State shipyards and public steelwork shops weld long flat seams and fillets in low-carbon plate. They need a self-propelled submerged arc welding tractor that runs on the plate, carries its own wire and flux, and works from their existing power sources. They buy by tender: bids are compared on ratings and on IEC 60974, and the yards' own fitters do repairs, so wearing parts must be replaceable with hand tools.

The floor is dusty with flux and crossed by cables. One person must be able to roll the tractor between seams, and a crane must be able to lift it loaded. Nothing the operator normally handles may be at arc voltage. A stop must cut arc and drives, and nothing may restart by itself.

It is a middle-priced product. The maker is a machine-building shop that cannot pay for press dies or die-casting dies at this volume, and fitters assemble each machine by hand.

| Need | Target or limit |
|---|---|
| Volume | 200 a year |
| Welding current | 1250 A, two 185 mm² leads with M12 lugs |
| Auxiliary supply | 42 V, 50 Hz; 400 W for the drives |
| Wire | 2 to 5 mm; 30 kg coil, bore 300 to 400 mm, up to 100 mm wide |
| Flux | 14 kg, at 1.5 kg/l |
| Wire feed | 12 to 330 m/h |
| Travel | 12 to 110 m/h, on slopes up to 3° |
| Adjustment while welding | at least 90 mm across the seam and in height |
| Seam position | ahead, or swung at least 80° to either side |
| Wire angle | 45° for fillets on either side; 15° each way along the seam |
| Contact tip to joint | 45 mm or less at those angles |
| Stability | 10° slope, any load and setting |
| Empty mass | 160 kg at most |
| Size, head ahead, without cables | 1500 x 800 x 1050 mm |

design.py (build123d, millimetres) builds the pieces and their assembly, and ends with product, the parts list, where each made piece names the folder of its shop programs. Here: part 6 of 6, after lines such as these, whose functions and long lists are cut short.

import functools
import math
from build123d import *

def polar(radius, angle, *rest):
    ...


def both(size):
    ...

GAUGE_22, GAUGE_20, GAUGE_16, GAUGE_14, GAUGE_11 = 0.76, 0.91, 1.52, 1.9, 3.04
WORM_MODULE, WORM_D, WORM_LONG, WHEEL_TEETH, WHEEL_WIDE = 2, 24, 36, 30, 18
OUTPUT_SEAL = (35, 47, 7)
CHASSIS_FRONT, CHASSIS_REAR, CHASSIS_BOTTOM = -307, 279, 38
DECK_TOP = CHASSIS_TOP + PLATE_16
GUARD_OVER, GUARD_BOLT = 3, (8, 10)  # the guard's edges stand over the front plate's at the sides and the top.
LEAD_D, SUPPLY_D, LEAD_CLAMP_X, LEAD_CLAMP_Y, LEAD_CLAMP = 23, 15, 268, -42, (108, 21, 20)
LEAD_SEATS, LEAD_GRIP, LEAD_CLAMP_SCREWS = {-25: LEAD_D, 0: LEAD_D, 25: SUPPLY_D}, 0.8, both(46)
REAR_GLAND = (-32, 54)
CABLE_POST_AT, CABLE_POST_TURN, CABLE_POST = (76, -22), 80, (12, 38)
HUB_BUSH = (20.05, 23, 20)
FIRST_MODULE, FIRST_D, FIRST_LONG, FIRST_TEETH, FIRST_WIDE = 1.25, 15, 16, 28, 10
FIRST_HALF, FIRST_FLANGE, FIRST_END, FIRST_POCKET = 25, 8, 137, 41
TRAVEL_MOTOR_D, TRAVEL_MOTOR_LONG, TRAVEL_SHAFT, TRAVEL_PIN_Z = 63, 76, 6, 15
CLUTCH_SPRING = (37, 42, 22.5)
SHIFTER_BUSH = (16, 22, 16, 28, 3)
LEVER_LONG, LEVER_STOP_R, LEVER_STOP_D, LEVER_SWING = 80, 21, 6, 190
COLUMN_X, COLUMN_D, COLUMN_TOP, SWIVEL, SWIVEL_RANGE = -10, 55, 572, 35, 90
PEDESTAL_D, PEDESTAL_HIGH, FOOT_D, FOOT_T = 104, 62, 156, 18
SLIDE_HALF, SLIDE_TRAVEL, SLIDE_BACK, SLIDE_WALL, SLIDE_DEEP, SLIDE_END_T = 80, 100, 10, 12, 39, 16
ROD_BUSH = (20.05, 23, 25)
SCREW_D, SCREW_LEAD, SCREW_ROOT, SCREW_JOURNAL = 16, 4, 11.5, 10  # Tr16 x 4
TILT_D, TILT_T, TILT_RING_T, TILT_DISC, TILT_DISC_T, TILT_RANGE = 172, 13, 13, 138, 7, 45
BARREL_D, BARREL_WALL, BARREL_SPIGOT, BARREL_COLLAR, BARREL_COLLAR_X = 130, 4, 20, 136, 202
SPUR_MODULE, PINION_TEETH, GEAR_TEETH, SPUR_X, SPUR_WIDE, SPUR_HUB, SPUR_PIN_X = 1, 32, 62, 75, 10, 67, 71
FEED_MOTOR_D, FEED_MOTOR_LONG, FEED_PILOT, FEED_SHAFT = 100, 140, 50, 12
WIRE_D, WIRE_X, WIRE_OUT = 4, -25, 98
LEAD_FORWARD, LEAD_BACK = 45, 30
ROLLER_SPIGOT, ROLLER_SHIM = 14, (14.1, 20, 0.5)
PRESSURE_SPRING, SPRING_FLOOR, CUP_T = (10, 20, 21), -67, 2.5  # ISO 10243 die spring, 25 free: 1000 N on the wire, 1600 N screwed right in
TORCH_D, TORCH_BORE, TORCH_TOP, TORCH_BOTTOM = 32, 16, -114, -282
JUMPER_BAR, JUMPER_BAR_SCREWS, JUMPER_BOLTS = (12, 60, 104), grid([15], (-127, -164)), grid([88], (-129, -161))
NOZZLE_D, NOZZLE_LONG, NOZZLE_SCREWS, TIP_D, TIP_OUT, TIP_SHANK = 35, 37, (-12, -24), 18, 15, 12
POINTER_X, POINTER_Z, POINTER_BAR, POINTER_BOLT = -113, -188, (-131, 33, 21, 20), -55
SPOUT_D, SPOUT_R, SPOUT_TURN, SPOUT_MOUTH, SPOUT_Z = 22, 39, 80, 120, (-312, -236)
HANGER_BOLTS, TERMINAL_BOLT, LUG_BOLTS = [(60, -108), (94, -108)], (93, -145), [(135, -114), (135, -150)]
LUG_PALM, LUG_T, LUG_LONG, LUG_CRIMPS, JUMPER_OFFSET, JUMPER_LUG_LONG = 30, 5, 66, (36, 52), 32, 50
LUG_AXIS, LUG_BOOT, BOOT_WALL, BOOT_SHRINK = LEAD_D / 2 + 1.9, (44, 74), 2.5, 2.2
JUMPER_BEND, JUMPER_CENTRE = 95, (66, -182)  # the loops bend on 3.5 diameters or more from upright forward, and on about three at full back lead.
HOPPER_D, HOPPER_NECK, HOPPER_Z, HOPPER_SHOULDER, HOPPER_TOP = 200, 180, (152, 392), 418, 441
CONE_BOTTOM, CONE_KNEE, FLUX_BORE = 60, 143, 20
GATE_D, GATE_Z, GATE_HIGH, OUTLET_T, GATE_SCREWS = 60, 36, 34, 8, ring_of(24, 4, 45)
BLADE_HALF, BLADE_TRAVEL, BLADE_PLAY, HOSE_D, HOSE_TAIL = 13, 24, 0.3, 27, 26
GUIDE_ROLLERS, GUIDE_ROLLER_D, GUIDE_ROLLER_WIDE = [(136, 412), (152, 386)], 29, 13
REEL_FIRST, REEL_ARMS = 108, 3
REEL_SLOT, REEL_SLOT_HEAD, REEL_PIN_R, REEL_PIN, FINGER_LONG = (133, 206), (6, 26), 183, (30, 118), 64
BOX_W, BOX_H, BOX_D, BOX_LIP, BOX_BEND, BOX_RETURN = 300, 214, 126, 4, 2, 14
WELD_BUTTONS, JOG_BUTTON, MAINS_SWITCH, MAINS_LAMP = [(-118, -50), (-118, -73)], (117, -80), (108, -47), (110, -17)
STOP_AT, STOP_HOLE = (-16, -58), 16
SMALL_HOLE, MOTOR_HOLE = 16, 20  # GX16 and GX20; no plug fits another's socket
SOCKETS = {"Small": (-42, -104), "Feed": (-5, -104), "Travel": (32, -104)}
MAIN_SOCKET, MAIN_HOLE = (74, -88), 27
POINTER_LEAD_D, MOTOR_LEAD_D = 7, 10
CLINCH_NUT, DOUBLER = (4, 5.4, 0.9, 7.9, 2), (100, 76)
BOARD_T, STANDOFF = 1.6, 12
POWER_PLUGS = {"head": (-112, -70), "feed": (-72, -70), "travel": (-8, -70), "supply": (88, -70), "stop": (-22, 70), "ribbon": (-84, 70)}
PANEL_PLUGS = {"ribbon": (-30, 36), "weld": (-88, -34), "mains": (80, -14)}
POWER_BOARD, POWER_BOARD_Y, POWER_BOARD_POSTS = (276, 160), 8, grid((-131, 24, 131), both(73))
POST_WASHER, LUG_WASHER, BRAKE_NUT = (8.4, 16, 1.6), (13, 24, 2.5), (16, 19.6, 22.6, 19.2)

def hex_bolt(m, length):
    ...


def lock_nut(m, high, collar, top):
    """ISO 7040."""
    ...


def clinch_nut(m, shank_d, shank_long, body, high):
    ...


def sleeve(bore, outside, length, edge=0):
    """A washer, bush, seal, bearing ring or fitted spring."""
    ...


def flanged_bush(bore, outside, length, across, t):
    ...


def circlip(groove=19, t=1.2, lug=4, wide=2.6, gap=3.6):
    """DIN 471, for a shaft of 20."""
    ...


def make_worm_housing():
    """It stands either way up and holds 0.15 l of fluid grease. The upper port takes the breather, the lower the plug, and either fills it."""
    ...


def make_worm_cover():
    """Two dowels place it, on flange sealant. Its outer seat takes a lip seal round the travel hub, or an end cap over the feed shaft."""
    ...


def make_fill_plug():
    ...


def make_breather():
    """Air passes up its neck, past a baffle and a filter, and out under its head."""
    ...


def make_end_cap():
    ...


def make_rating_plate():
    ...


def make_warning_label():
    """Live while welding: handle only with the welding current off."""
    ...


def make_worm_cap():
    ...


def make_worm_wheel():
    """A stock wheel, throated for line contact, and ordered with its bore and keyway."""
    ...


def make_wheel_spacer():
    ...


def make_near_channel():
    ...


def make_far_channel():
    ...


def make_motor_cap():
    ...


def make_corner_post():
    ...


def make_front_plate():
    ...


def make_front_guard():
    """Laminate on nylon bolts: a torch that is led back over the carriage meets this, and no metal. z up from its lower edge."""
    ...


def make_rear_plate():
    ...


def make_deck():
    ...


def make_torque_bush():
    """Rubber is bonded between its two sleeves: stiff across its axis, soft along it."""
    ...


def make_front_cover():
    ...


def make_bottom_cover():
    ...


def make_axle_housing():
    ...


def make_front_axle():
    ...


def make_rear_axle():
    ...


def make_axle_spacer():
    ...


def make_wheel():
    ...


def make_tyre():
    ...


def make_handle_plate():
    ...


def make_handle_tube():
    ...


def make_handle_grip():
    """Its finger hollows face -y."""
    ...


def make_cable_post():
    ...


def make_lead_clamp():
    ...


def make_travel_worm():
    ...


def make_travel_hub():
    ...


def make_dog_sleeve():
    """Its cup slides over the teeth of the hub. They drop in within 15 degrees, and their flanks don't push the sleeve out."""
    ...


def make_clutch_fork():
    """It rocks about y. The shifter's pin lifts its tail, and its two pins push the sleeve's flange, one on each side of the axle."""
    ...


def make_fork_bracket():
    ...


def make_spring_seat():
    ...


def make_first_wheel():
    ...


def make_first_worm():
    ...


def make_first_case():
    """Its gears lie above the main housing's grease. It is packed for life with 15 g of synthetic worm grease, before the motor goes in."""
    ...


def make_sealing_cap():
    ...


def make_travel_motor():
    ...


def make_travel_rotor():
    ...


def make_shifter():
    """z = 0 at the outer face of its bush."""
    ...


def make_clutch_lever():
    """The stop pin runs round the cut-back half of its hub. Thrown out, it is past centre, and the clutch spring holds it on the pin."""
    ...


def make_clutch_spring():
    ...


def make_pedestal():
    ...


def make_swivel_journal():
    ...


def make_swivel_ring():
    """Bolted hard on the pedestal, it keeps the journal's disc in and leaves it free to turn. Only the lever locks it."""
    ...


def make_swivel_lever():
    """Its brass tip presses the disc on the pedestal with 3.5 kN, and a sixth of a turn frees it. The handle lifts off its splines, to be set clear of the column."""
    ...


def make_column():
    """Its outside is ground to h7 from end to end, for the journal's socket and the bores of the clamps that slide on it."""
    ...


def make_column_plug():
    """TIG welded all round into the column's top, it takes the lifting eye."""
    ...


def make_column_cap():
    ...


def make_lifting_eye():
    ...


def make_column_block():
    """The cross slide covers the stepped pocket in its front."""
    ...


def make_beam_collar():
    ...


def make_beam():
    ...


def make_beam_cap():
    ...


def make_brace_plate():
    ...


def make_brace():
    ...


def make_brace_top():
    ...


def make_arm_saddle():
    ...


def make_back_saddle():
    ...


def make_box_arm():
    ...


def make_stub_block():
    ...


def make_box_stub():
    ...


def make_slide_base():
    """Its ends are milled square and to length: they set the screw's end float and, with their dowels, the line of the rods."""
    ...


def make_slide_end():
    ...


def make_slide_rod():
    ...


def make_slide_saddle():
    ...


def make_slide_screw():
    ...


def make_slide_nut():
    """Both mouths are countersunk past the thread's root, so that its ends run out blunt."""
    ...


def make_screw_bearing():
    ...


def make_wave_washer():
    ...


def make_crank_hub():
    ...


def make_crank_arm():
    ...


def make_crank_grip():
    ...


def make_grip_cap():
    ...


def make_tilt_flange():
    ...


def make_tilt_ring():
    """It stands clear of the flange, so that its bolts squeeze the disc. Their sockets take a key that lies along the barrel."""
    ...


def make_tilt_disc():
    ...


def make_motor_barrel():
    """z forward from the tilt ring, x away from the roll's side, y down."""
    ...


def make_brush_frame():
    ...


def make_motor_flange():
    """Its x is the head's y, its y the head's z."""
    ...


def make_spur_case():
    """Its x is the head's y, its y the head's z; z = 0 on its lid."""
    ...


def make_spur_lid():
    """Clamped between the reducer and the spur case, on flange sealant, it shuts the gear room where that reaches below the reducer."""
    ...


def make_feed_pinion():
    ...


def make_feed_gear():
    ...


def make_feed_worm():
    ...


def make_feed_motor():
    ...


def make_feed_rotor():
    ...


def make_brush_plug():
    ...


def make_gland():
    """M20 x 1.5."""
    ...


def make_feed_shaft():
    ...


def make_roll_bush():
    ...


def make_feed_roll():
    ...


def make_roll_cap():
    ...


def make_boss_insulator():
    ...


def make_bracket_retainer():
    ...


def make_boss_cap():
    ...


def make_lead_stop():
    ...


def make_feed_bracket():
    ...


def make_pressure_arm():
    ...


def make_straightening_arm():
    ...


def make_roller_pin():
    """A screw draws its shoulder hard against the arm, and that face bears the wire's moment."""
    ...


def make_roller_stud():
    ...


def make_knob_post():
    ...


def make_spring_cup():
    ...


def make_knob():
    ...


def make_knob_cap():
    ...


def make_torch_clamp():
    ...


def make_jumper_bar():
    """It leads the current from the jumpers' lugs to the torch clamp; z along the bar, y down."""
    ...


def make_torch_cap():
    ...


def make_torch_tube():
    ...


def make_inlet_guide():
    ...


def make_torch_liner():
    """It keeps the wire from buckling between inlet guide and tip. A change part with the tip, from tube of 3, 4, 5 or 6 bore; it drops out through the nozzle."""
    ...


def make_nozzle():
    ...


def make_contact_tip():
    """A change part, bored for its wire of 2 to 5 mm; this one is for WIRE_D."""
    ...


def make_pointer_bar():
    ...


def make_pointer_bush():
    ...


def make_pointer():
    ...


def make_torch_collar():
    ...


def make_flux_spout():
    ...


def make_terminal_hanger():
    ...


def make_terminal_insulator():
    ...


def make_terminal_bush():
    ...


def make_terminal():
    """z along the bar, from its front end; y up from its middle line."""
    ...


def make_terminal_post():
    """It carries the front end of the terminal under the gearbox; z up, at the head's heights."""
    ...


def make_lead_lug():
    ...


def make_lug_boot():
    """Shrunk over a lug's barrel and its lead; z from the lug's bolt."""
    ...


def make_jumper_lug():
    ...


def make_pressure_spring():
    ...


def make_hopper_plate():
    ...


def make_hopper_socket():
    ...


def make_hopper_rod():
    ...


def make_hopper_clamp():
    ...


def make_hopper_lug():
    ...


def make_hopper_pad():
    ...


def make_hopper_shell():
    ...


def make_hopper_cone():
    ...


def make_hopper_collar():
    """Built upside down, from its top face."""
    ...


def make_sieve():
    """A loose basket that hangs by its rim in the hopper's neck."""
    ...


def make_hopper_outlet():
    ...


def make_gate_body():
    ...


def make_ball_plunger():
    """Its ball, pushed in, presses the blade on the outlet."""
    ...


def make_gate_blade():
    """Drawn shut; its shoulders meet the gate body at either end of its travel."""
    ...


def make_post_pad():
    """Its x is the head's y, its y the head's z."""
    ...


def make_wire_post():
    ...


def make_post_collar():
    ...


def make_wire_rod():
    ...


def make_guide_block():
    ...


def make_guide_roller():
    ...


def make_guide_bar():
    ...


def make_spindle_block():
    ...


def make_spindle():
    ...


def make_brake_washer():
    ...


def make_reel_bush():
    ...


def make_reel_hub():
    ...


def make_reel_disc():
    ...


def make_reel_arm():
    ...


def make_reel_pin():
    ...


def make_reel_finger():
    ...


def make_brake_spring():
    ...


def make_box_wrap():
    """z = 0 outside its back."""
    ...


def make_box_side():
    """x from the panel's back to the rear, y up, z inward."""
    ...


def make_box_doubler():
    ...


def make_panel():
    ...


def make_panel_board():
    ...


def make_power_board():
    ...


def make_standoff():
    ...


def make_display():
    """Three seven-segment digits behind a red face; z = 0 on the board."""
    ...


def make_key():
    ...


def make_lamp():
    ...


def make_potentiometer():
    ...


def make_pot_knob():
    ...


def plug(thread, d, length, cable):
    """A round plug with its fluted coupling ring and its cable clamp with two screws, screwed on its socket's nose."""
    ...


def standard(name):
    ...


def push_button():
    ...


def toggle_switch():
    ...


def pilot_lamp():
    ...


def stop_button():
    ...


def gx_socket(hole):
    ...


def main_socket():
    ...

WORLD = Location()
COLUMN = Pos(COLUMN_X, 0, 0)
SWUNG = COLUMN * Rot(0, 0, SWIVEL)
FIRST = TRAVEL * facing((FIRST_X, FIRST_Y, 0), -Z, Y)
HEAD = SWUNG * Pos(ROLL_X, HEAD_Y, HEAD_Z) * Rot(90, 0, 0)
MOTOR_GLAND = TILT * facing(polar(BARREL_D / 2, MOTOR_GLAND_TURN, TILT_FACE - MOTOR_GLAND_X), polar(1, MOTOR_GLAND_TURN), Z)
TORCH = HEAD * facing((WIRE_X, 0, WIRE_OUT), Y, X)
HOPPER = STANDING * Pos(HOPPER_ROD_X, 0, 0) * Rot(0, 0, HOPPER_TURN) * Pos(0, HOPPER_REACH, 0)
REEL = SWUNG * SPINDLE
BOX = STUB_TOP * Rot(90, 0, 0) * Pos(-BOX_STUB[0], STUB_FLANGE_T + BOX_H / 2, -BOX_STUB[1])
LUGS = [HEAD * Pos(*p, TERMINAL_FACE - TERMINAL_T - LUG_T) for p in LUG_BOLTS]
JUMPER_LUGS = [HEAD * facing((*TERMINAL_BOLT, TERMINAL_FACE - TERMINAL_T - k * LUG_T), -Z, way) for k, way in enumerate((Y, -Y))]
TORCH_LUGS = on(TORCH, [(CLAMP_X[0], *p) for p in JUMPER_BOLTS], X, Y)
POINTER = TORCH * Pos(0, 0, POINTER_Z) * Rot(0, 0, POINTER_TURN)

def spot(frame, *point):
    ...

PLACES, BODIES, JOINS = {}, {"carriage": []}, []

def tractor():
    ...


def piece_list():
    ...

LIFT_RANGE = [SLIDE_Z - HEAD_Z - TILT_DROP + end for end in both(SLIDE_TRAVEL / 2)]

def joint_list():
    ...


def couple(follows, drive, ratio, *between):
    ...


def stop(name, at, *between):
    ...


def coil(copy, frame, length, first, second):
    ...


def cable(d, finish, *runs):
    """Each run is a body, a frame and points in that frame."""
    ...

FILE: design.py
# Supply rails
#   42 V AC, 16 A rms at full load, from the rectifier through the main plug (20 A a pin) and a slow 20 A fuse; the bridge and 13200 uF make 57 V DC of it, 50 V at full load
#   57 V behind the stop relay: feed motor (chopper and reversing relay, 6.5 A, limited to 8 A, 8-pin plug, two pins a pole)
#   and travel motor (chopper and reversing relay, 1.7 A, limited to 2.2 A, 6-pin plug); each motor's encoder shares its cable
#   12 V, 0.6 A, step-down converter: mains lamp, and through the mains switch and the stop button a latch relay that holds itself once the green key is pressed.
#   The latch feeds the stop relay, the weld relay and the gate driver, and the controller reads it: switching off or stopping cuts drives and arc,
#   and nothing starts until green key and start button are pressed anew. The stop button's second contact lies in the rectifier's enable line
#   5 V, 1 A, step-down converter: panel board (ribbon), encoders and pointer (2-pin plug)
#   Welding current, 1250 A at 44 V: two 185 mm2 leads to the terminal, and two 185 mm2 jumpers on to the torch clamp. The rectifier measures it, and
#   reports it through the main plug. The worms are the brakes.
def cable_list():
    pale, brown, black, seat_z = "#e6dfcf rubber", "#5a4a3c rubber", "black rubber", DECK_TOP + LEAD_CLAMP[1]
    clamp = [[(x, LEAD_CLAMP_Y + y, seat_z) for x in (LEAD_CLAMP_X - 22, LEAD_CLAMP_X + 22)] for y in LEAD_SEATS]
    barrel = [(30, 0, LUG_AXIS), (LUG_LONG + 10, 0, LUG_AXIS)]
    plug = {job: ("column", BOX, (x, -BOX_H / 2 - 24, z), (x, -BOX_H / 2 - 50, z)) for job, (x, z) in SOCKETS.items()}
    eye = [(CABLE_POST_AT[0] + x, CABLE_POST_AT[1] + y, DECK_TOP + CABLE_POST[1]) for x, y in (polar(end, CABLE_POST_TURN) for end in both(12))]
    wound = [polar(PEDESTAL_D / 2 + POINTER_LEAD_D / 2 + 2, 45 + 45 * k, DECK_TOP + 35 - 1.3 * k) for k in range(20)]
    motor = spot(FIRST, 0, TRAVEL_MOTOR_D / 2, FIRST_HALF + 20)
    power = {name: (x, y + POWER_BOARD_Y, GAUGE_14 + STANDOFF + BOARD_T - BOX_D) for name, (x, y) in POWER_PLUGS.items()}
    rise = lambda p, dz: (p[0], p[1], p[2] + dz)
    front = {name: (x, y, -STANDOFF - BOARD_T) for name, (x, y) in PANEL_PLUGS.items()}
    inside = lambda d, finish, *points: cable(d, finish, ("column", BOX, *points))
    guide, tip = (Vector(GUIDE_ROLLERS[0]) + Vector(GUIDE_ROLLERS[1])) / 2, TORCH_BOTTOM - NOZZLE_LONG - TIP_OUT
    loop = lambda first, last, *turns: [(JUMPER_CENTRE[0] + x, first + (last - first) * (a + 45) / 225, JUMPER_CENTRE[1] - z) for a in turns for x, z in [polar(JUMPER_BEND, a)]]
    return [
        # The welding leads and the supply cable hang in bights that are long enough for the whole swivel
        cable(LEAD_D, brown, ("head", LUGS[0], *barrel), ("head", HEAD, (236, -116, 58), (267, -126, 83)), ("column", WORLD, (-66, -222, 271), (-37, -276, 262), (-2, -334, 256)),
              ("carriage", WORLD, (46, -372, 243), (114, -345, 245), (146, -260, 247), (160, -165, 236), (198, -88, 214), *clamp[0], (365, -67, 190), (462, -70, 167), (562, -75, 145))),
        cable(LEAD_D, brown, ("head", LUGS[1], *barrel), ("head", HEAD, (236, -153, 57), (267, -174, 77)), ("column", WORLD, (-77, -212, 205), (-46, -272, 186), (-16, -336, 178)),
              ("carriage", WORLD, (35, -380, 184), (99, -345, 206), (122, -250, 206), (130, -140, 203), (180, -58, 199), *clamp[1], (377, -42, 168), (500, -50, 114))),
        *[cable(LEAD_D, brown, ("head", start, (JUMPER_OFFSET, 0, 14), (JUMPER_OFFSET, 0, JUMPER_LUG_LONG + 10)), ("head", HEAD, *loop(TERMINAL_BOLT[1] + y, bolt[1], -20, 25, 70, 115)),
                ("bracket", HEAD, *loop(TERMINAL_BOLT[1] + y, bolt[1], 160)), ("bracket", end, *barrel[::-1]))
          for start, y, bolt, end in zip(JUMPER_LUGS, both(-JUMPER_OFFSET), JUMPER_BOLTS, TORCH_LUGS)],
        cable(SUPPLY_D, pale, ("column", BOX, (MAIN_SOCKET[0], -BOX_H / 2 - 46, MAIN_SOCKET[1]), (MAIN_SOCKET[0], -BOX_H / 2 - 85, MAIN_SOCKET[1])), ("column", WORLD, (326, -150, 396)),
              ("carriage", WORLD, (264, -290, 342), (180, -262, 308), (146, -140, 280), (136, -36, 246), (176, -8, 208), *clamp[2], (380, -12, 178), (480, -5, 140))),
        # The pointer's cable lies in a bight on the front cover, which it takes up as the head swivels, tilts and leads
        cable(POINTER_LEAD_D, pale, plug["Small"], ("column", WORLD, (200, -76, 456), (192, -139, 394)), ("carriage", WORLD, (170, -190, 323), (112, -126, 262), (72, -70, 226), *eye), ("carriage", COLUMN, *wound),
              ("carriage", WORLD, (-90, -48, 183), (-140, -52, 174), (-180, -14, 168), (-230, 4, 168), (-266, -36, 169), (-258, -122, 190)),
              ("head", HEAD, (121, -222, 0), (70, -210, 12)), ("bracket", HEAD, (22, -184, 24), (8, -140, 30), (-25, -106, 30), (-70, -100, 36)),
              ("bracket", POINTER, (POINTER_X + 8, 4, 76), (POINTER_X, 0, POINTER_BAR[3] / 2 + 35))),
        cable(MOTOR_LEAD_D, pale, plug["Feed"], ("column", WORLD, (245, -78, 442), (248, -125, 382)), ("carriage", WORLD, (264, -180, 321), (228, -88, 262), (150, 20, 236), (70, 90, 190), (-50, 100, 186), (-140, 40, 190),
              (-180, -30, 230)), ("head", HEAD, (214, -96, -130)), ("head", MOTOR_GLAND, (0, 0, 34), (0, 0, (FEED_MOTOR_D - BARREL_D) / 2))),
        cable(MOTOR_LEAD_D, pale, plug["Travel"], ("column", WORLD, (305, -86, 462), (307, -165, 412)), ("carriage", WORLD, (262, -275, 360), (204, -247, 301), (221, -176, 260), (300, -94, 232), (356, -96, 170), (386, -56, 104), (364, -36, 62)),
              ("carriage", WORLD, (CHASSIS_REAR + 38, *REAR_GLAND), (CHASSIS_REAR - 6, *REAR_GLAND), (232, -42, 50), (185, -44, 48), (120, -44, 52), (40, -42, 66), (-6, -22, 84), (-20, 14, 98), (-3, 46, 105), (motor[0] - 20, motor[1], motor[2]), motor)),
        cable(HOSE_D, black, ("hopper", HOPPER, (0, 0, GATE_Z - GATE_HIGH - 4), (0, 0, GATE_Z - GATE_HIGH - HOSE_TAIL)), ("head", HEAD, (-26, -72, -114), (-12, -130, -40)),
              ("bracket", HEAD, (-8, -180, 30)), ("bracket", TORCH, polar(SPOUT_R, SPOUT_TURN, SPOUT_Z[1]), polar(SPOUT_R, SPOUT_TURN, SPOUT_Z[1] - 18))),
        cable(WIRE_D, "steel", ("cassette", REEL, *[polar(REEL_PIN_R + REEL_PIN[0] / 2 + 3 + 14 * (1 + math.cos(math.radians(a - 270))) * (a // 360 % 3) / 2, a, 14 + a / 36) for a in range(30, 1471, 30)])),
        cable(WIRE_D, "steel", ("cassette", REEL, polar(REEL_PIN_R + 18, 165, 28)), ("column", REEL, polar(REEL_PIN_R + 19, 134, 29), polar(REEL_PIN_R + 22, 103, 30), (57, 223, 34), (177, 263, 38)), ("column", SWUNG, (56, -98, 913), (-23, -109, 911)),
              ("head", HEAD, (310, 477, 96), (223, 446, WIRE_OUT), (guide.X + 24, guide.Y + 14, WIRE_OUT), (guide.X - 22, guide.Y - 14.5, WIRE_OUT), (48, 286, WIRE_OUT), (9, 204, WIRE_OUT)),
              ("bracket", TORCH, (10, 0, 125), (0, 0, 40), (0, 0, -60), (0, 0, TORCH_TOP - 10), (0, 0, tip), (0, 0, tip - 36))),
        *[inside(5, black, (x, 9 - BOX_H / 2, z), (x, -80, z + 8), (power[name][0], -56, z + 26), rise(power[name], 14), power[name]) for (x, z), name in zip(SOCKETS.values(), ("head", "feed", "travel"))],
        inside(7, black, (MAIN_SOCKET[0], 14 - BOX_H / 2, MAIN_SOCKET[1]), (MAIN_SOCKET[0] + 2, -74, MAIN_SOCKET[1] + 8), (power["supply"][0], -50, -76), rise(power["supply"], 16), power["supply"]),
        inside(4, "red plastic", (STOP_AT[0], BOX_H / 2 - 32, STOP_AT[1]), (STOP_AT[0], 64, STOP_AT[1] - 4), rise(power["stop"], 26), power["stop"]),
        inside(2, "grey plastic", power["ribbon"], rise(power["ribbon"], 25), rise(front["ribbon"], -25), front["ribbon"]),
        *[inside(3, "blue plastic", (*p, -9), (*p, -24), rise(front[name], -16), front[name]) for name, points in (("weld", WELD_BUTTONS), ("mains", (JOG_BUTTON, MAINS_SWITCH, MAINS_LAMP))) for p in points],
    ]


if __name__ == "__main__":
    order = tractor()
    assembly = Compound(children=[
        *[place * make_deck() for place in PLACES["Deck"]],  # Deck
        *[place * make_pedestal() for place in PLACES["Pedestal"]],  # Pedestal
        *[place * standard("Pedestal screw") for place in PLACES["Pedestal screw"]],  # Pedestal screw
        *[place * make_worm_housing() for place in PLACES["Worm housing"]],  # Worm housing
        *[place * standard("Worm outer ring") for place in PLACES["Worm outer ring"]],  # Worm outer ring
        *[place * standard("Worm inner ring") for place in PLACES["Worm inner ring"]],  # Worm inner ring
        *[place * standard("Output outer ring") for place in PLACES["Output outer ring"]],  # Output outer ring
        *[place * standard("Output inner ring") for place in PLACES["Output inner ring"]],  # Output inner ring
        *[place * make_travel_hub() for place in PLACES["Travel hub"]],  # Travel hub
        *[place * standard("Wheel key") for place in PLACES["Wheel key"]],  # Wheel key
        *[place * make_worm_wheel() for place in PLACES["Worm wheel"]],  # Worm wheel
        *[place * make_wheel_spacer() for place in PLACES["Wheel spacer"]],  # Wheel spacer
        *[place * sleeve(*OUTPUT_SEAL) for place in PLACES["Shaft seal"]],  # Shaft seal
        *[place * make_worm_cover() for place in PLACES["Worm cover"]],  # Worm cover
        *[place * standard("Cover screw") for place in PLACES["Cover screw"]],  # Cover screw
        *[place * make_fill_plug() for place in PLACES["Fill plug"]],  # Fill plug
        *[place * make_breather() for place in PLACES["Breather"]],  # Breather
        *[place * make_end_cap() for place in PLACES["End cap"]],  # End cap
        *[place * sleeve(*HUB_BUSH) for place in PLACES["Hub bush"]],  # Hub bush
        *[place * make_torque_bush() for place in PLACES["Torque bush"]],  # Torque bush
        *[place * make_travel_worm() for place in PLACES["Travel worm"]],  # Travel worm
        *[place * standard("Tail outer ring") for place in PLACES["Tail outer ring"]],  # Tail outer ring
        *[place * standard("Tail inner ring") for place in PLACES["Tail inner ring"]],  # Tail inner ring
        *[place * make_worm_cap() for place in PLACES["Worm cap"]],  # Worm cap
        *[place * standard("Worm cap screw") for place in PLACES["Worm cap screw"]],  # Worm cap screw
        *[place * standard("Case dowel") for place in PLACES["Case dowel"]],  # Case dowel
        *[place * make_first_wheel() for place in PLACES["First wheel"]],  # First wheel
        *[place * standard("Gear pin") for place in PLACES["Gear pin"]],  # Gear pin
        *[place * make_first_case() for place in PLACES["First case"]],  # First case
        *[place * standard("First outer ring") for place in PLACES["First outer ring"]],  # First outer ring
        *[place * standard("First inner ring") for place in PLACES["First inner ring"]],  # First inner ring
        *[place * standard("First case screw") for place in PLACES["First case screw"]],  # First case screw
        *[place * make_travel_motor() for place in PLACES["Travel motor"]],  # Travel motor
        *[place * make_travel_rotor() for place in PLACES["Travel rotor"]],  # Travel rotor
        *[place * make_first_worm() for place in PLACES["First worm"]],  # First worm
        *[place * standard("Worm pin") for place in PLACES["Worm pin"]],  # Worm pin
        *[place * standard("Travel motor screw") for place in PLACES["Travel motor screw"]],  # Travel motor screw
        *[place * make_sealing_cap() for place in PLACES["Sealing cap"]],  # Sealing cap
        *[place * make_fork_bracket() for place in PLACES["Fork bracket"]],  # Fork bracket
        *[place * make_clutch_fork() for place in PLACES["Clutch fork"]],  # Clutch fork
        *[place * standard("Fork pin") for place in PLACES["Fork pin"]],  # Fork pin
        *[place * standard("Fork pivot") for place in PLACES["Fork pivot"]],  # Fork pivot
        *[place * standard("Reducer screw") for place in PLACES["Reducer screw"]],  # Reducer screw
        *[place * make_rear_axle() for place in PLACES["Rear axle"]],  # Rear axle
        *[place * standard("Dog key") for place in PLACES["Dog key"]],  # Dog key
        *[place * make_dog_sleeve() for place in PLACES["Dog sleeve"]],  # Dog sleeve
        *[place * make_clutch_spring() for place in PLACES["Clutch spring"]],  # Clutch spring
        *[place * make_spring_seat() for place in PLACES["Spring seat"]],  # Spring seat
        *[place * circlip() for place in PLACES["Circlip"]],  # Circlip
        *[place * make_near_channel() for place in PLACES["Near channel"]],  # Near channel
        *[place * make_far_channel() for place in PLACES["Far channel"]],  # Far channel
        *[place * make_motor_cap() for place in PLACES["Motor cap"]],  # Motor cap
        *[place * standard("Deck screw") for place in PLACES["Deck screw"]],  # Deck screw
        *[place * make_front_axle() for place in PLACES["Front axle"]],  # Front axle
        *[place * make_axle_housing() for place in PLACES["Axle housing"]],  # Axle housing
        *[place * standard("Axle outer ring") for place in PLACES["Axle outer ring"]],  # Axle outer ring
        *[place * standard("Axle inner ring") for place in PLACES["Axle inner ring"]],  # Axle inner ring
        *[place * standard("Housing screw") for place in PLACES["Housing screw"]],  # Housing screw
        *[place * make_corner_post() for place in PLACES["Corner post"]],  # Corner post
        *[place * standard("Post screw") for place in PLACES["Post screw"]],  # Post screw
        *[place * make_handle_plate() for place in PLACES["Handle plate"]],  # Handle plate
        *[place * make_handle_tube() for place in PLACES["Handle tube"]],  # Handle tube
        *[place * make_handle_grip() for place in PLACES["Handle grip"]],  # Handle grip
        *[place * standard("Handle screw") for place in PLACES["Handle screw"]],  # Handle screw
        *[place * make_front_plate() for place in PLACES["Front plate"]],  # Front plate
        *[place * standard("Front plate bolt") for place in PLACES["Front plate bolt"]],  # Front plate bolt
        *[place * make_front_guard() for place in PLACES["Front guard"]],  # Front guard
        *[place * hex_bolt(*GUARD_BOLT) for place in PLACES["Guard bolt"]],  # Guard bolt
        *[place * make_rear_plate() for place in PLACES["Rear plate"]],  # Rear plate
        *[place * flanged_bush(*SHIFTER_BUSH) for place in PLACES["Shifter bush"]],  # Shifter bush
        *[place * standard("Lever stop") for place in PLACES["Lever stop"]],  # Lever stop
        *[place * make_gland() for place in PLACES["Gland"]],  # Gland
        *[place * make_shifter() for place in PLACES["Shifter"]],  # Shifter
        *[place * standard("Shifter pin") for place in PLACES["Shifter pin"]],  # Shifter pin
        *[place * standard("Sunk screw") for place in PLACES["Sunk screw"]],  # Sunk screw
        *[place * make_clutch_lever() for place in PLACES["Clutch lever"]],  # Clutch lever
        *[place * standard("Large washer") for place in PLACES["Large washer"]],  # Large washer
        *[place * standard("Washer screw") for place in PLACES["Washer screw"]],  # Washer screw
        *[place * make_front_cover() for place in PLACES["Front cover"]],  # Front cover
        *[place * standard("Front cover screw") for place in PLACES["Front cover screw"]],  # Front cover screw
        *[place * make_bottom_cover() for place in PLACES["Bottom cover"]],  # Bottom cover
        *[place * standard("Small cover screw") for place in PLACES["Small cover screw"]],  # Small cover screw
        *[place * make_axle_spacer() for place in PLACES["Axle spacer"]],  # Axle spacer
        *[place * standard("Axle key") for place in PLACES["Axle key"]],  # Axle key
        *[place * make_wheel() for place in PLACES["Wheel"]],  # Wheel
        *[place * make_tyre() for place in PLACES["Tyre"]],  # Tyre
        *[place * standard("Wheel washer") for place in PLACES["Wheel washer"]],  # Wheel washer
        *[place * standard("End bolt") for place in PLACES["End bolt"]],  # End bolt
        *[place * make_cable_post() for place in PLACES["Cable post"]],  # Cable post
        *[place * make_lead_clamp() for place in PLACES["Lead clamp"]],  # Lead clamp
        *[place * standard("Lead clamp screw") for place in PLACES["Lead clamp screw"]],  # Lead clamp screw
        *[place * standard("Stop pin") for place in PLACES["Stop pin"]],  # Stop pin
        *[place * make_swivel_journal() for place in PLACES["Swivel journal"]],  # Swivel journal
        *[place * make_column() for place in PLACES["Column"]],  # Column
        *[place * make_column_plug() for place in PLACES["Column plug"]],  # Column plug
        *[place * standard("Column pin") for place in PLACES["Column pin"]],  # Column pin
        *[place * make_swivel_ring() for place in PLACES["Swivel ring"]],  # Swivel ring
        *[place * standard("Swivel bolt") for place in PLACES["Swivel bolt"]],  # Swivel bolt
        *[place * make_swivel_lever() for place in PLACES["Swivel lever"]],  # Swivel lever
        *[place * make_beam_collar() for place in PLACES["Beam collar"]],  # Beam collar
        *[place * make_beam() for place in PLACES["Beam"]],  # Beam
        *[place * make_beam_cap() for place in PLACES["Beam cap"]],  # Beam cap
        *[place * standard("Collar screw") for place in PLACES["Collar screw"]],  # Collar screw
        *[place * make_column_block() for place in PLACES["Column block"]],  # Column block
        *[place * standard("Block screw") for place in PLACES["Block screw"]],  # Block screw
        *[place * make_back_saddle() for place in PLACES["Back saddle"]],  # Back saddle
        *[place * make_arm_saddle() for place in PLACES["Arm saddle"]],  # Arm saddle
        *[place * make_box_arm() for place in PLACES["Box arm"]],  # Box arm
        *[place * make_stub_block() for place in PLACES["Stub block"]],  # Stub block
        *[place * standard("Saddle screw") for place in PLACES["Saddle screw"]],  # Saddle screw
        *[place * standard("Nut") for place in PLACES["Nut"]],  # Nut
        *[place * make_column_cap() for place in PLACES["Column cap"]],  # Column cap
        *[place * make_lifting_eye() for place in PLACES["Lifting eye"]],  # Lifting eye
        *[place * make_slide_base() for place in PLACES["Slide base"]],  # Slide base
        *[place * standard("Base screw") for place in PLACES["Base screw"]],  # Base screw
        *[place * make_slide_screw() for place in PLACES["Slide screw"]],  # Slide screw
        *[place * make_slide_nut() for place in PLACES["Slide nut"]],  # Slide nut
        *[place * make_slide_saddle() for place in PLACES["Slide saddle"]],  # Slide saddle
        *[place * sleeve(*ROD_BUSH) for place in PLACES["Rod bush"]],  # Rod bush
        *[place * make_slide_rod() for place in PLACES["Slide rod"]],  # Slide rod
        *[place * make_slide_end() for place in PLACES["Slide end"]],  # Slide end
        *[place * standard("Slide end screw") for place in PLACES["Slide end screw"]],  # Slide end screw
        *[place * standard("Rod washer") for place in PLACES["Rod washer"]],  # Rod washer
        *[place * make_screw_bearing() for place in PLACES["Screw bearing"]],  # Screw bearing
        *[place * standard("Dial screw") for place in PLACES["Dial screw"]],  # Dial screw
        *[place * make_wave_washer() for place in PLACES["Wave washer"]],  # Wave washer
        *[place * make_crank_hub() for place in PLACES["Crank hub"]],  # Crank hub
        *[place * make_crank_arm() for place in PLACES["Crank arm"]],  # Crank arm
        *[place * make_crank_grip() for place in PLACES["Crank grip"]],  # Crank grip
        *[place * make_grip_cap() for place in PLACES["Grip cap"]],  # Grip cap
        *[place * standard("Crank pin") for place in PLACES["Crank pin"]],  # Crank pin
        *[place * make_tilt_flange() for place in PLACES["Tilt flange"]],  # Tilt flange
        *[place * make_tilt_disc() for place in PLACES["Tilt disc"]],  # Tilt disc
        *[place * make_tilt_ring() for place in PLACES["Tilt ring"]],  # Tilt ring
        *[place * standard("Tilt bolt") for place in PLACES["Tilt bolt"]],  # Tilt bolt
        *[place * make_feed_shaft() for place in PLACES["Feed shaft"]],  # Feed shaft
        *[place * make_feed_worm() for place in PLACES["Feed worm"]],  # Feed worm
        *[place * make_spur_lid() for place in PLACES["Spur lid"]],  # Spur lid
        *[place * make_feed_gear() for place in PLACES["Feed gear"]],  # Feed gear
        *[place * make_spur_case() for place in PLACES["Spur case"]],  # Spur case
        *[place * standard("Sunk case screw") for place in PLACES["Sunk case screw"]],  # Sunk case screw
        *[place * standard("Spur case screw") for place in PLACES["Spur case screw"]],  # Spur case screw
        *[place * standard("Grease plug") for place in PLACES["Grease plug"]],  # Grease plug
        *[place * make_warning_label() for place in PLACES["Warning label"]],  # Warning label
        *[place * make_motor_flange() for place in PLACES["Motor flange"]],  # Motor flange
        *[place * make_motor_barrel() for place in PLACES["Motor barrel"]],  # Motor barrel
        *[place * make_post_pad() for place in PLACES["Post pad"]],  # Post pad
        *[place * make_feed_motor() for place in PLACES["Feed motor"]],  # Feed motor
        *[place * make_feed_rotor() for place in PLACES["Feed rotor"]],  # Feed rotor
        *[place * make_feed_pinion() for place in PLACES["Feed pinion"]],  # Feed pinion
        *[place * make_brush_frame() for place in PLACES["Brush frame"]],  # Brush frame
        *[place * standard("Frame screw") for place in PLACES["Frame screw"]],  # Frame screw
        *[place * make_rating_plate() for place in PLACES["Rating plate"]],  # Rating plate
        *[place * make_brush_plug() for place in PLACES["Brush plug"]],  # Brush plug
        *[place * standard("Flange screw") for place in PLACES["Flange screw"]],  # Flange screw
        *[place * standard("Flange bolt") for place in PLACES["Flange bolt"]],  # Flange bolt
        *[place * standard("Barrel screw") for place in PLACES["Barrel screw"]],  # Barrel screw
        *[place * make_terminal_post() for place in PLACES["Terminal post"]],  # Terminal post
        *[place * sleeve(*POST_WASHER) for place in PLACES["Post washer"]],  # Post washer
        *[place * standard("Terminal post screw") for place in PLACES["Terminal post screw"]],  # Terminal post screw
        *[place * make_terminal() for place in PLACES["Terminal"]],  # Terminal
        *[place * make_terminal_insulator() for place in PLACES["Terminal insulator"]],  # Terminal insulator
        *[place * make_terminal_hanger() for place in PLACES["Terminal hanger"]],  # Terminal hanger
        *[place * make_terminal_bush() for place in PLACES["Terminal bush"]],  # Terminal bush
        *[place * standard("Jumper bolt") for place in PLACES["Jumper bolt"]],  # Jumper bolt
        *[place * make_jumper_lug() for place in PLACES["Jumper lug"]],  # Jumper lug
        *[place * standard("Large nut") for place in PLACES["Large nut"]],  # Large nut
        *[place * make_lead_lug() for place in PLACES["Lead lug"]],  # Lead lug
        *[place * make_lug_boot() for place in PLACES["Lug boot"]],  # Lug boot
        *[place * standard("Lead bolt") for place in PLACES["Lead bolt"]],  # Lead bolt
        *[place * standard("Lug nut") for place in PLACES["Lug nut"]],  # Lug nut
        *[place * sleeve(*LUG_WASHER) for place in PLACES["Lug washer"]],  # Lug washer
        *[place * standard("Lug bolt") for place in PLACES["Lug bolt"]],  # Lug bolt
        *[place * standard("Hanger screw") for place in PLACES["Hanger screw"]],  # Hanger screw
        *[place * standard("Terminal screw") for place in PLACES["Terminal screw"]],  # Terminal screw
        *[place * make_lead_stop() for place in PLACES["Lead stop"]],  # Lead stop
        *[place * make_boss_insulator() for place in PLACES["Boss insulator"]],  # Boss insulator
        *[place * make_feed_bracket() for place in PLACES["Feed bracket"]],  # Feed bracket
        *[place * make_knob_post() for place in PLACES["Knob post"]],  # Knob post
        *[place * make_torch_clamp() for place in PLACES["Torch clamp"]],  # Torch clamp
        *[place * standard("Torch clamp screw") for place in PLACES["Torch clamp screw"]],  # Torch clamp screw
        *[place * make_jumper_bar() for place in PLACES["Jumper bar"]],  # Jumper bar
        *[place * make_bracket_retainer() for place in PLACES["Bracket retainer"]],  # Bracket retainer
        *[place * make_boss_cap() for place in PLACES["Boss cap"]],  # Boss cap
        *[place * standard("Boss screw") for place in PLACES["Boss screw"]],  # Boss screw
        *[place * make_roll_bush() for place in PLACES["Roll bush"]],  # Roll bush
        *[place * make_feed_roll() for place in PLACES["Feed roll"]],  # Feed roll
        *[place * make_roll_cap() for place in PLACES["Roll cap"]],  # Roll cap
        *[place * standard("Roller washer") for place in PLACES["Roller washer"]],  # Roller washer
        *[place * standard("Bracket screw") for place in PLACES["Bracket screw"]],  # Bracket screw
        *[place * make_roller_stud() for place in PLACES["Roller stud"]],  # Roller stud
        *[place * standard("Fixed outer ring") for place in PLACES["Fixed outer ring"]],  # Fixed outer ring
        *[place * standard("Fixed inner ring") for place in PLACES["Fixed inner ring"]],  # Fixed inner ring
        *[place * standard("Roller bolt") for place in PLACES["Roller bolt"]],  # Roller bolt
        *[place * make_roller_pin() for place in PLACES["Roller pin"]],  # Roller pin
        *[place * standard("Arm outer ring") for place in PLACES["Arm outer ring"]],  # Arm outer ring
        *[place * standard("Arm inner ring") for place in PLACES["Arm inner ring"]],  # Arm inner ring
        *[place * sleeve(*ROLLER_SHIM) for place in PLACES["Roller shim"]],  # Roller shim
        *[place * make_pressure_arm() for place in PLACES["Pressure arm"]],  # Pressure arm
        *[place * make_pressure_spring() for place in PLACES["Pressure spring"]],  # Pressure spring
        *[place * make_spring_cup() for place in PLACES["Spring cup"]],  # Spring cup
        *[place * standard("Arm pivot") for place in PLACES["Arm pivot"]],  # Arm pivot
        *[place * standard("Straightener outer ring") for place in PLACES["Straightener outer ring"]],  # Straightener outer ring
        *[place * standard("Straightener inner ring") for place in PLACES["Straightener inner ring"]],  # Straightener inner ring
        *[place * make_straightening_arm() for place in PLACES["Straightening arm"]],  # Straightening arm
        *[place * make_knob() for place in PLACES["Knob"]],  # Knob
        *[place * make_knob_cap() for place in PLACES["Knob cap"]],  # Knob cap
        *[place * make_torch_tube() for place in PLACES["Torch tube"]],  # Torch tube
        *[place * make_inlet_guide() for place in PLACES["Inlet guide"]],  # Inlet guide
        *[place * make_torch_liner() for place in PLACES["Torch liner"]],  # Torch liner
        *[place * make_torch_collar() for place in PLACES["Torch collar"]],  # Torch collar
        *[place * make_flux_spout() for place in PLACES["Flux spout"]],  # Flux spout
        *[place * make_nozzle() for place in PLACES["Nozzle"]],  # Nozzle
        *[place * make_contact_tip() for place in PLACES["Contact tip"]],  # Contact tip
        *[place * standard("Tip screw") for place in PLACES["Tip screw"]],  # Tip screw
        *[place * make_pointer_bar() for place in PLACES["Pointer bar"]],  # Pointer bar
        *[place * make_pointer_bush() for place in PLACES["Pointer bush"]],  # Pointer bush
        *[place * standard("Pointer bolt") for place in PLACES["Pointer bolt"]],  # Pointer bolt
        *[place * make_pointer() for place in PLACES["Pointer"]],  # Pointer
        *[place * make_torch_cap() for place in PLACES["Torch cap"]],  # Torch cap
        *[place * standard("Torch cap screw") for place in PLACES["Torch cap screw"]],  # Torch cap screw

        *[place * make_hopper_plate() for place in PLACES["Hopper plate"]],  # Hopper plate
        *[place * make_hopper_socket() for place in PLACES["Hopper socket"]],  # Hopper socket
        *[place * make_hopper_rod() for place in PLACES["Hopper rod"]],  # Hopper rod
        *[place * standard("Rod pin") for place in PLACES["Rod pin"]],  # Rod pin
        *[place * standard("Plate screw") for place in PLACES["Plate screw"]],  # Plate screw
        *[place * make_hopper_shell() for place in PLACES["Hopper shell"]],  # Hopper shell
        *[place * make_hopper_cone() for place in PLACES["Hopper cone"]],  # Hopper cone
        *[place * make_hopper_collar() for place in PLACES["Hopper collar"]],  # Hopper collar
        *[place * make_sieve() for place in PLACES["Sieve"]],  # Sieve
        *[place * make_hopper_outlet() for place in PLACES["Hopper outlet"]],  # Hopper outlet
        *[place * make_hopper_pad() for place in PLACES["Hopper pad"]],  # Hopper pad
        *[place * make_hopper_lug() for place in PLACES["Hopper lug"]],  # Hopper lug
        *[place * make_gate_body() for place in PLACES["Gate body"]],  # Gate body
        *[place * make_gate_blade() for place in PLACES["Gate blade"]],  # Gate blade
        *[place * standard("Gate screw") for place in PLACES["Gate screw"]],  # Gate screw
        *[place * make_ball_plunger() for place in PLACES["Ball plunger"]],  # Ball plunger
        *[place * make_hopper_clamp() for place in PLACES["Hopper clamp"]],  # Hopper clamp
        *[place * standard("Hopper screw") for place in PLACES["Hopper screw"]],  # Hopper screw
        *[place * make_wire_post() for place in PLACES["Wire post"]],  # Wire post
        *[place * make_post_collar() for place in PLACES["Post collar"]],  # Post collar
        *[place * make_wire_rod() for place in PLACES["Wire rod"]],  # Wire rod
        *[place * standard("Post collar screw") for place in PLACES["Post collar screw"]],  # Post collar screw
        *[place * make_guide_block() for place in PLACES["Guide block"]],  # Guide block
        *[place * make_guide_roller() for place in PLACES["Guide roller"]],  # Guide roller
        *[place * make_guide_bar() for place in PLACES["Guide bar"]],  # Guide bar
        *[place * standard("Guide pivot") for place in PLACES["Guide pivot"]],  # Guide pivot
        *[place * standard("Wire post screw") for place in PLACES["Wire post screw"]],  # Wire post screw
        *[place * make_brace_plate() for place in PLACES["Brace plate"]],  # Brace plate
        *[place * make_brace() for place in PLACES["Brace"]],  # Brace
        *[place * make_brace_top() for place in PLACES["Brace top"]],  # Brace top
        *[place * make_spindle_block() for place in PLACES["Spindle block"]],  # Spindle block
        *[place * make_spindle() for place in PLACES["Spindle"]],  # Spindle
        *[place * standard("Spindle pin") for place in PLACES["Spindle pin"]],  # Spindle pin
        *[place * make_reel_hub() for place in PLACES["Reel hub"]],  # Reel hub
        *[place * make_reel_disc() for place in PLACES["Reel disc"]],  # Reel disc
        *[place * make_reel_bush() for place in PLACES["Reel bush"]],  # Reel bush
        *[place * make_reel_arm() for place in PLACES["Reel arm"]],  # Reel arm
        *[place * standard("Reel arm bolt") for place in PLACES["Reel arm bolt"]],  # Reel arm bolt
        *[place * make_reel_pin() for place in PLACES["Reel pin"]],  # Reel pin
        *[place * standard("Slot washer") for place in PLACES["Slot washer"]],  # Slot washer
        *[place * standard("Reel pin bolt") for place in PLACES["Reel pin bolt"]],  # Reel pin bolt
        *[place * make_reel_finger() for place in PLACES["Reel finger"]],  # Reel finger
        *[place * standard("Finger bolt") for place in PLACES["Finger bolt"]],  # Finger bolt
        *[place * make_brake_washer() for place in PLACES["Brake washer"]],  # Brake washer
        *[place * make_brake_spring() for place in PLACES["Brake spring"]],  # Brake spring
        *[place * standard("Spring washer") for place in PLACES["Spring washer"]],  # Spring washer
        *[place * lock_nut(*BRAKE_NUT) for place in PLACES["Brake nut"]],  # Brake nut
        *[place * make_box_wrap() for place in PLACES["Box wrap"]],  # Box wrap
        *[place * make_box_stub() for place in PLACES["Box stub"]],  # Box stub
        *[place * make_box_doubler() for place in PLACES["Box doubler"]],  # Box doubler
        *[place * standard("Doubler screw") for place in PLACES["Doubler screw"]],  # Doubler screw
        *[place * make_standoff() for place in PLACES["Standoff"]],  # Standoff
        *[place * standard("Board screw") for place in PLACES["Board screw"]],  # Board screw
        *[place * make_power_board() for place in PLACES["Power board"]],  # Power board
        *[place * stop_button() for place in PLACES["Stop button"]],  # Stop button
        *[place * standard("Socket nut") for place in PLACES["Socket nut"]],  # Socket nut
        *[place * gx_socket(SMALL_HOLE) for place in PLACES["Small socket"]],  # Small socket
        *[place * gx_socket(MOTOR_HOLE) for place in PLACES["Feed socket"]],  # Feed socket
        *[place * standard("Motor socket nut") for place in PLACES["Motor socket nut"]],  # Motor socket nut
        *[place * gx_socket(MOTOR_HOLE) for place in PLACES["Travel socket"]],  # Travel socket
        *[place * main_socket() for place in PLACES["Main socket"]],  # Main socket
        *[place * standard("Main nut") for place in PLACES["Main nut"]],  # Main nut
        *[place * make_box_side() for place in PLACES["Box side"]],  # Box side
        *[place * clinch_nut(*CLINCH_NUT) for place in PLACES["Clinch nut"]],  # Clinch nut
        *[place * standard("Box screw") for place in PLACES["Box screw"]],  # Box screw
        *[place * make_panel_board() for place in PLACES["Panel board"]],  # Panel board
        *[place * make_display() for place in PLACES["Display"]],  # Display
        *[place * make_lamp() for place in PLACES["Lamp"]],  # Lamp
        *[place * make_potentiometer() for place in PLACES["Potentiometer"]],  # Potentiometer
        *[place * make_key() for place in PLACES["Blue key"]],  # Blue key
        *[place * make_key() for place in PLACES["Yellow key"]],  # Yellow key
        *[place * make_key() for place in PLACES["Green key"]],  # Green key
        *[place * make_panel() for place in PLACES["Panel"]],  # Panel
        *[place * push_button() for place in PLACES["Weld button"]],  # Weld button
        *[place * standard("Button nut") for place in PLACES["Button nut"]],  # Button nut
        *[place * push_button() for place in PLACES["Jog button"]],  # Jog button
        *[place * toggle_switch() for place in PLACES["Mains switch"]],  # Mains switch
        *[place * standard("Switch nut") for place in PLACES["Switch nut"]],  # Switch nut
        *[place * pilot_lamp() for place in PLACES["Mains lamp"]],  # Mains lamp
        *[place * standard("Lamp nut") for place in PLACES["Lamp nut"]],  # Lamp nut
        *[place * make_pot_knob() for place in PLACES["Pot knob"]],  # Pot knob
        *[place * plug(SMALL_HOLE, 21, 36, POINTER_LEAD_D) for place in PLACES["Small plug"]],  # Small plug
        *[place * plug(MOTOR_HOLE, 24, 40, MOTOR_LEAD_D) for place in PLACES["Feed plug"]],  # Feed plug
        *[place * plug(MOTOR_HOLE, 24, 40, MOTOR_LEAD_D) for place in PLACES["Travel plug"]],  # Travel plug
        *[place * plug(MAIN_HOLE, 36, 66, SUPPLY_D) for place in PLACES["Main plug"]],  # Main plug
        *[place * standard("Stub screw") for place in PLACES["Stub screw"]],  # Stub screw
    ])

    product = {
        "name": "ADF-1250 submerged arc welding tractor",
        "yearly": 200,
        "pieces": piece_list(),
        "bodies": BODIES,
        "joins": JOINS,
        "joints": joint_list(),
        "stops": [
            *[stop("swivel", end - SWIVEL, "Swivel journal-1", "Stop pin-1") for end in both(SWIVEL_RANGE)],
            *[stop("tilt", end, "Tilt disc-1", "Stop pin-2") for end in both(TILT_RANGE)],
            *[stop("lead", end, "Feed bracket-1", "Lead stop-1") for end in (-LEAD_FORWARD, LEAD_BACK)],
            *[stop("clutch", end, "Clutch lever-1", "Lever stop-1") for end in (0, LEVER_SWING)],
            *[stop("cross", end, "Slide saddle-1", f"Slide end-{k + 1}") for k, end in enumerate(both(SLIDE_TRAVEL / 2))],
            *[stop("lift", end, "Slide saddle-2", f"Slide end-{k + 3}") for k, end in enumerate(LIFT_RANGE)],
            *[stop("gate", end, "Gate blade-1", "Gate body-1") for end in (0, BLADE_TRAVEL)],
        ],
        "couples": [
            couple("travel hub", "travel", 1, "Travel hub-1", "Dog sleeve-1"),
            couple("travel worm", "travel hub", -WHEEL_TEETH, "Travel worm-1", "Worm wheel-1"),
            couple("travel rotor", "travel worm", FIRST_TEETH, "First worm-1", "First wheel-1"),
            couple("feed worm", "feed", -WHEEL_TEETH, "Feed worm-1", "Worm wheel-2"),
            couple("feed rotor", "feed worm", -GEAR_TEETH / PINION_TEETH, "Feed pinion-1", "Feed gear-1"),
            couple("cross", "cross crank", -SCREW_LEAD / 360, "Slide nut-1", "Slide screw-1"),
            couple("lift", "lift crank", -SCREW_LEAD / 360, "Slide nut-2", "Slide screw-2"),
        ],
        "followers": [
            {"joint": "fork", "between": ["Clutch fork-1", "Shifter pin-1"], "toward": -1},
            {"joint": "dog", "between": ["Dog sleeve-1", "Fork pin-1"], "toward": -1},
            {"joint": "straightening arm", "between": ["Straightening arm-1", "Knob-2"], "toward": 1},
        ],
        "springs": [
            coil("Clutch spring-1", PLACES["Clutch spring"][0], CLUTCH_SPRING[2], "dog sleeve", "rear axle"),
            coil("Pressure spring-1", PLACES["Pressure spring"][0], PRESSURE_SPRING[2], "pressure arm", "pressure knob"),
        ],
        # Each axle carries two wheels; the rear pair drives
        "rolls": {"along": [-1, 0, 0], "wheels": [["front axle", "Tyre-1"], ["front axle", "Tyre-2"], ["travel", "Tyre-3"], ["travel", "Tyre-4"]], "driven_by": "travel"},
        "drives": [
            {"joint": "travel", "by": ["Travel motor-1", "Travel rotor-1"], "rated": 44, "peak": 57, "speed": 21.4},
            {"joint": "feed", "by": ["Feed motor-1", "Feed rotor-1"], "rated": 28, "peak": 34, "speed": 258},
        ],
        "tools": [
            {"on": "Contact tip-1", "at": spot(TORCH, 0, 0, TORCH_BOTTOM - NOZZLE_LONG - TIP_OUT), "payload_kg": 0},
            {"on": "Reel hub-1", "at": spot(REEL, 0, 0, REEL_PIN[1] / 2), "payload_kg": 30},
            {"on": "Hopper shell-1", "at": spot(HOPPER, 0, 0, sum(HOPPER_Z) / 2), "payload_kg": 14},
        ],
        "cables": cable_list(),
        "carries": [{"on": [f"Reel pin-{k + 1}" for k in range(REEL_ARMS)], "newtons": 300}, {"on": ["Hopper cone-1"], "newtons": 140}],
        "order": order,
        "show": [
            {"move": {"swivel": -SWIVEL - 14}, "seconds": 1.2},
            {"move": {"tilt": -25, "lead": -15}, "seconds": 1},
            {"move": {"cross crank": 1800, "lift crank": 4500}, "seconds": 1.2},
            {"move": {"gate": BLADE_TRAVEL}, "seconds": 0.4},
            {"move": {"travel": 200, "feed": 540, "cassette": 65}, "seconds": 3, "steady": True},
        ],
        "spec": {
            "grams": 145000, "volts": 42, "watts": 400,  # without wire and flux
            "flows": [{"of": "flux", "bar": 0, "in": spot(HOPPER, 0, 0, CONE_BOTTOM - 4), "out": spot(HOPPER, 0, 0, GATE_Z - GATE_HIGH + 6), "open": {"gate": BLADE_TRAVEL}, "shut": {"gate": 0}, "bore": 18}],
        },
    }
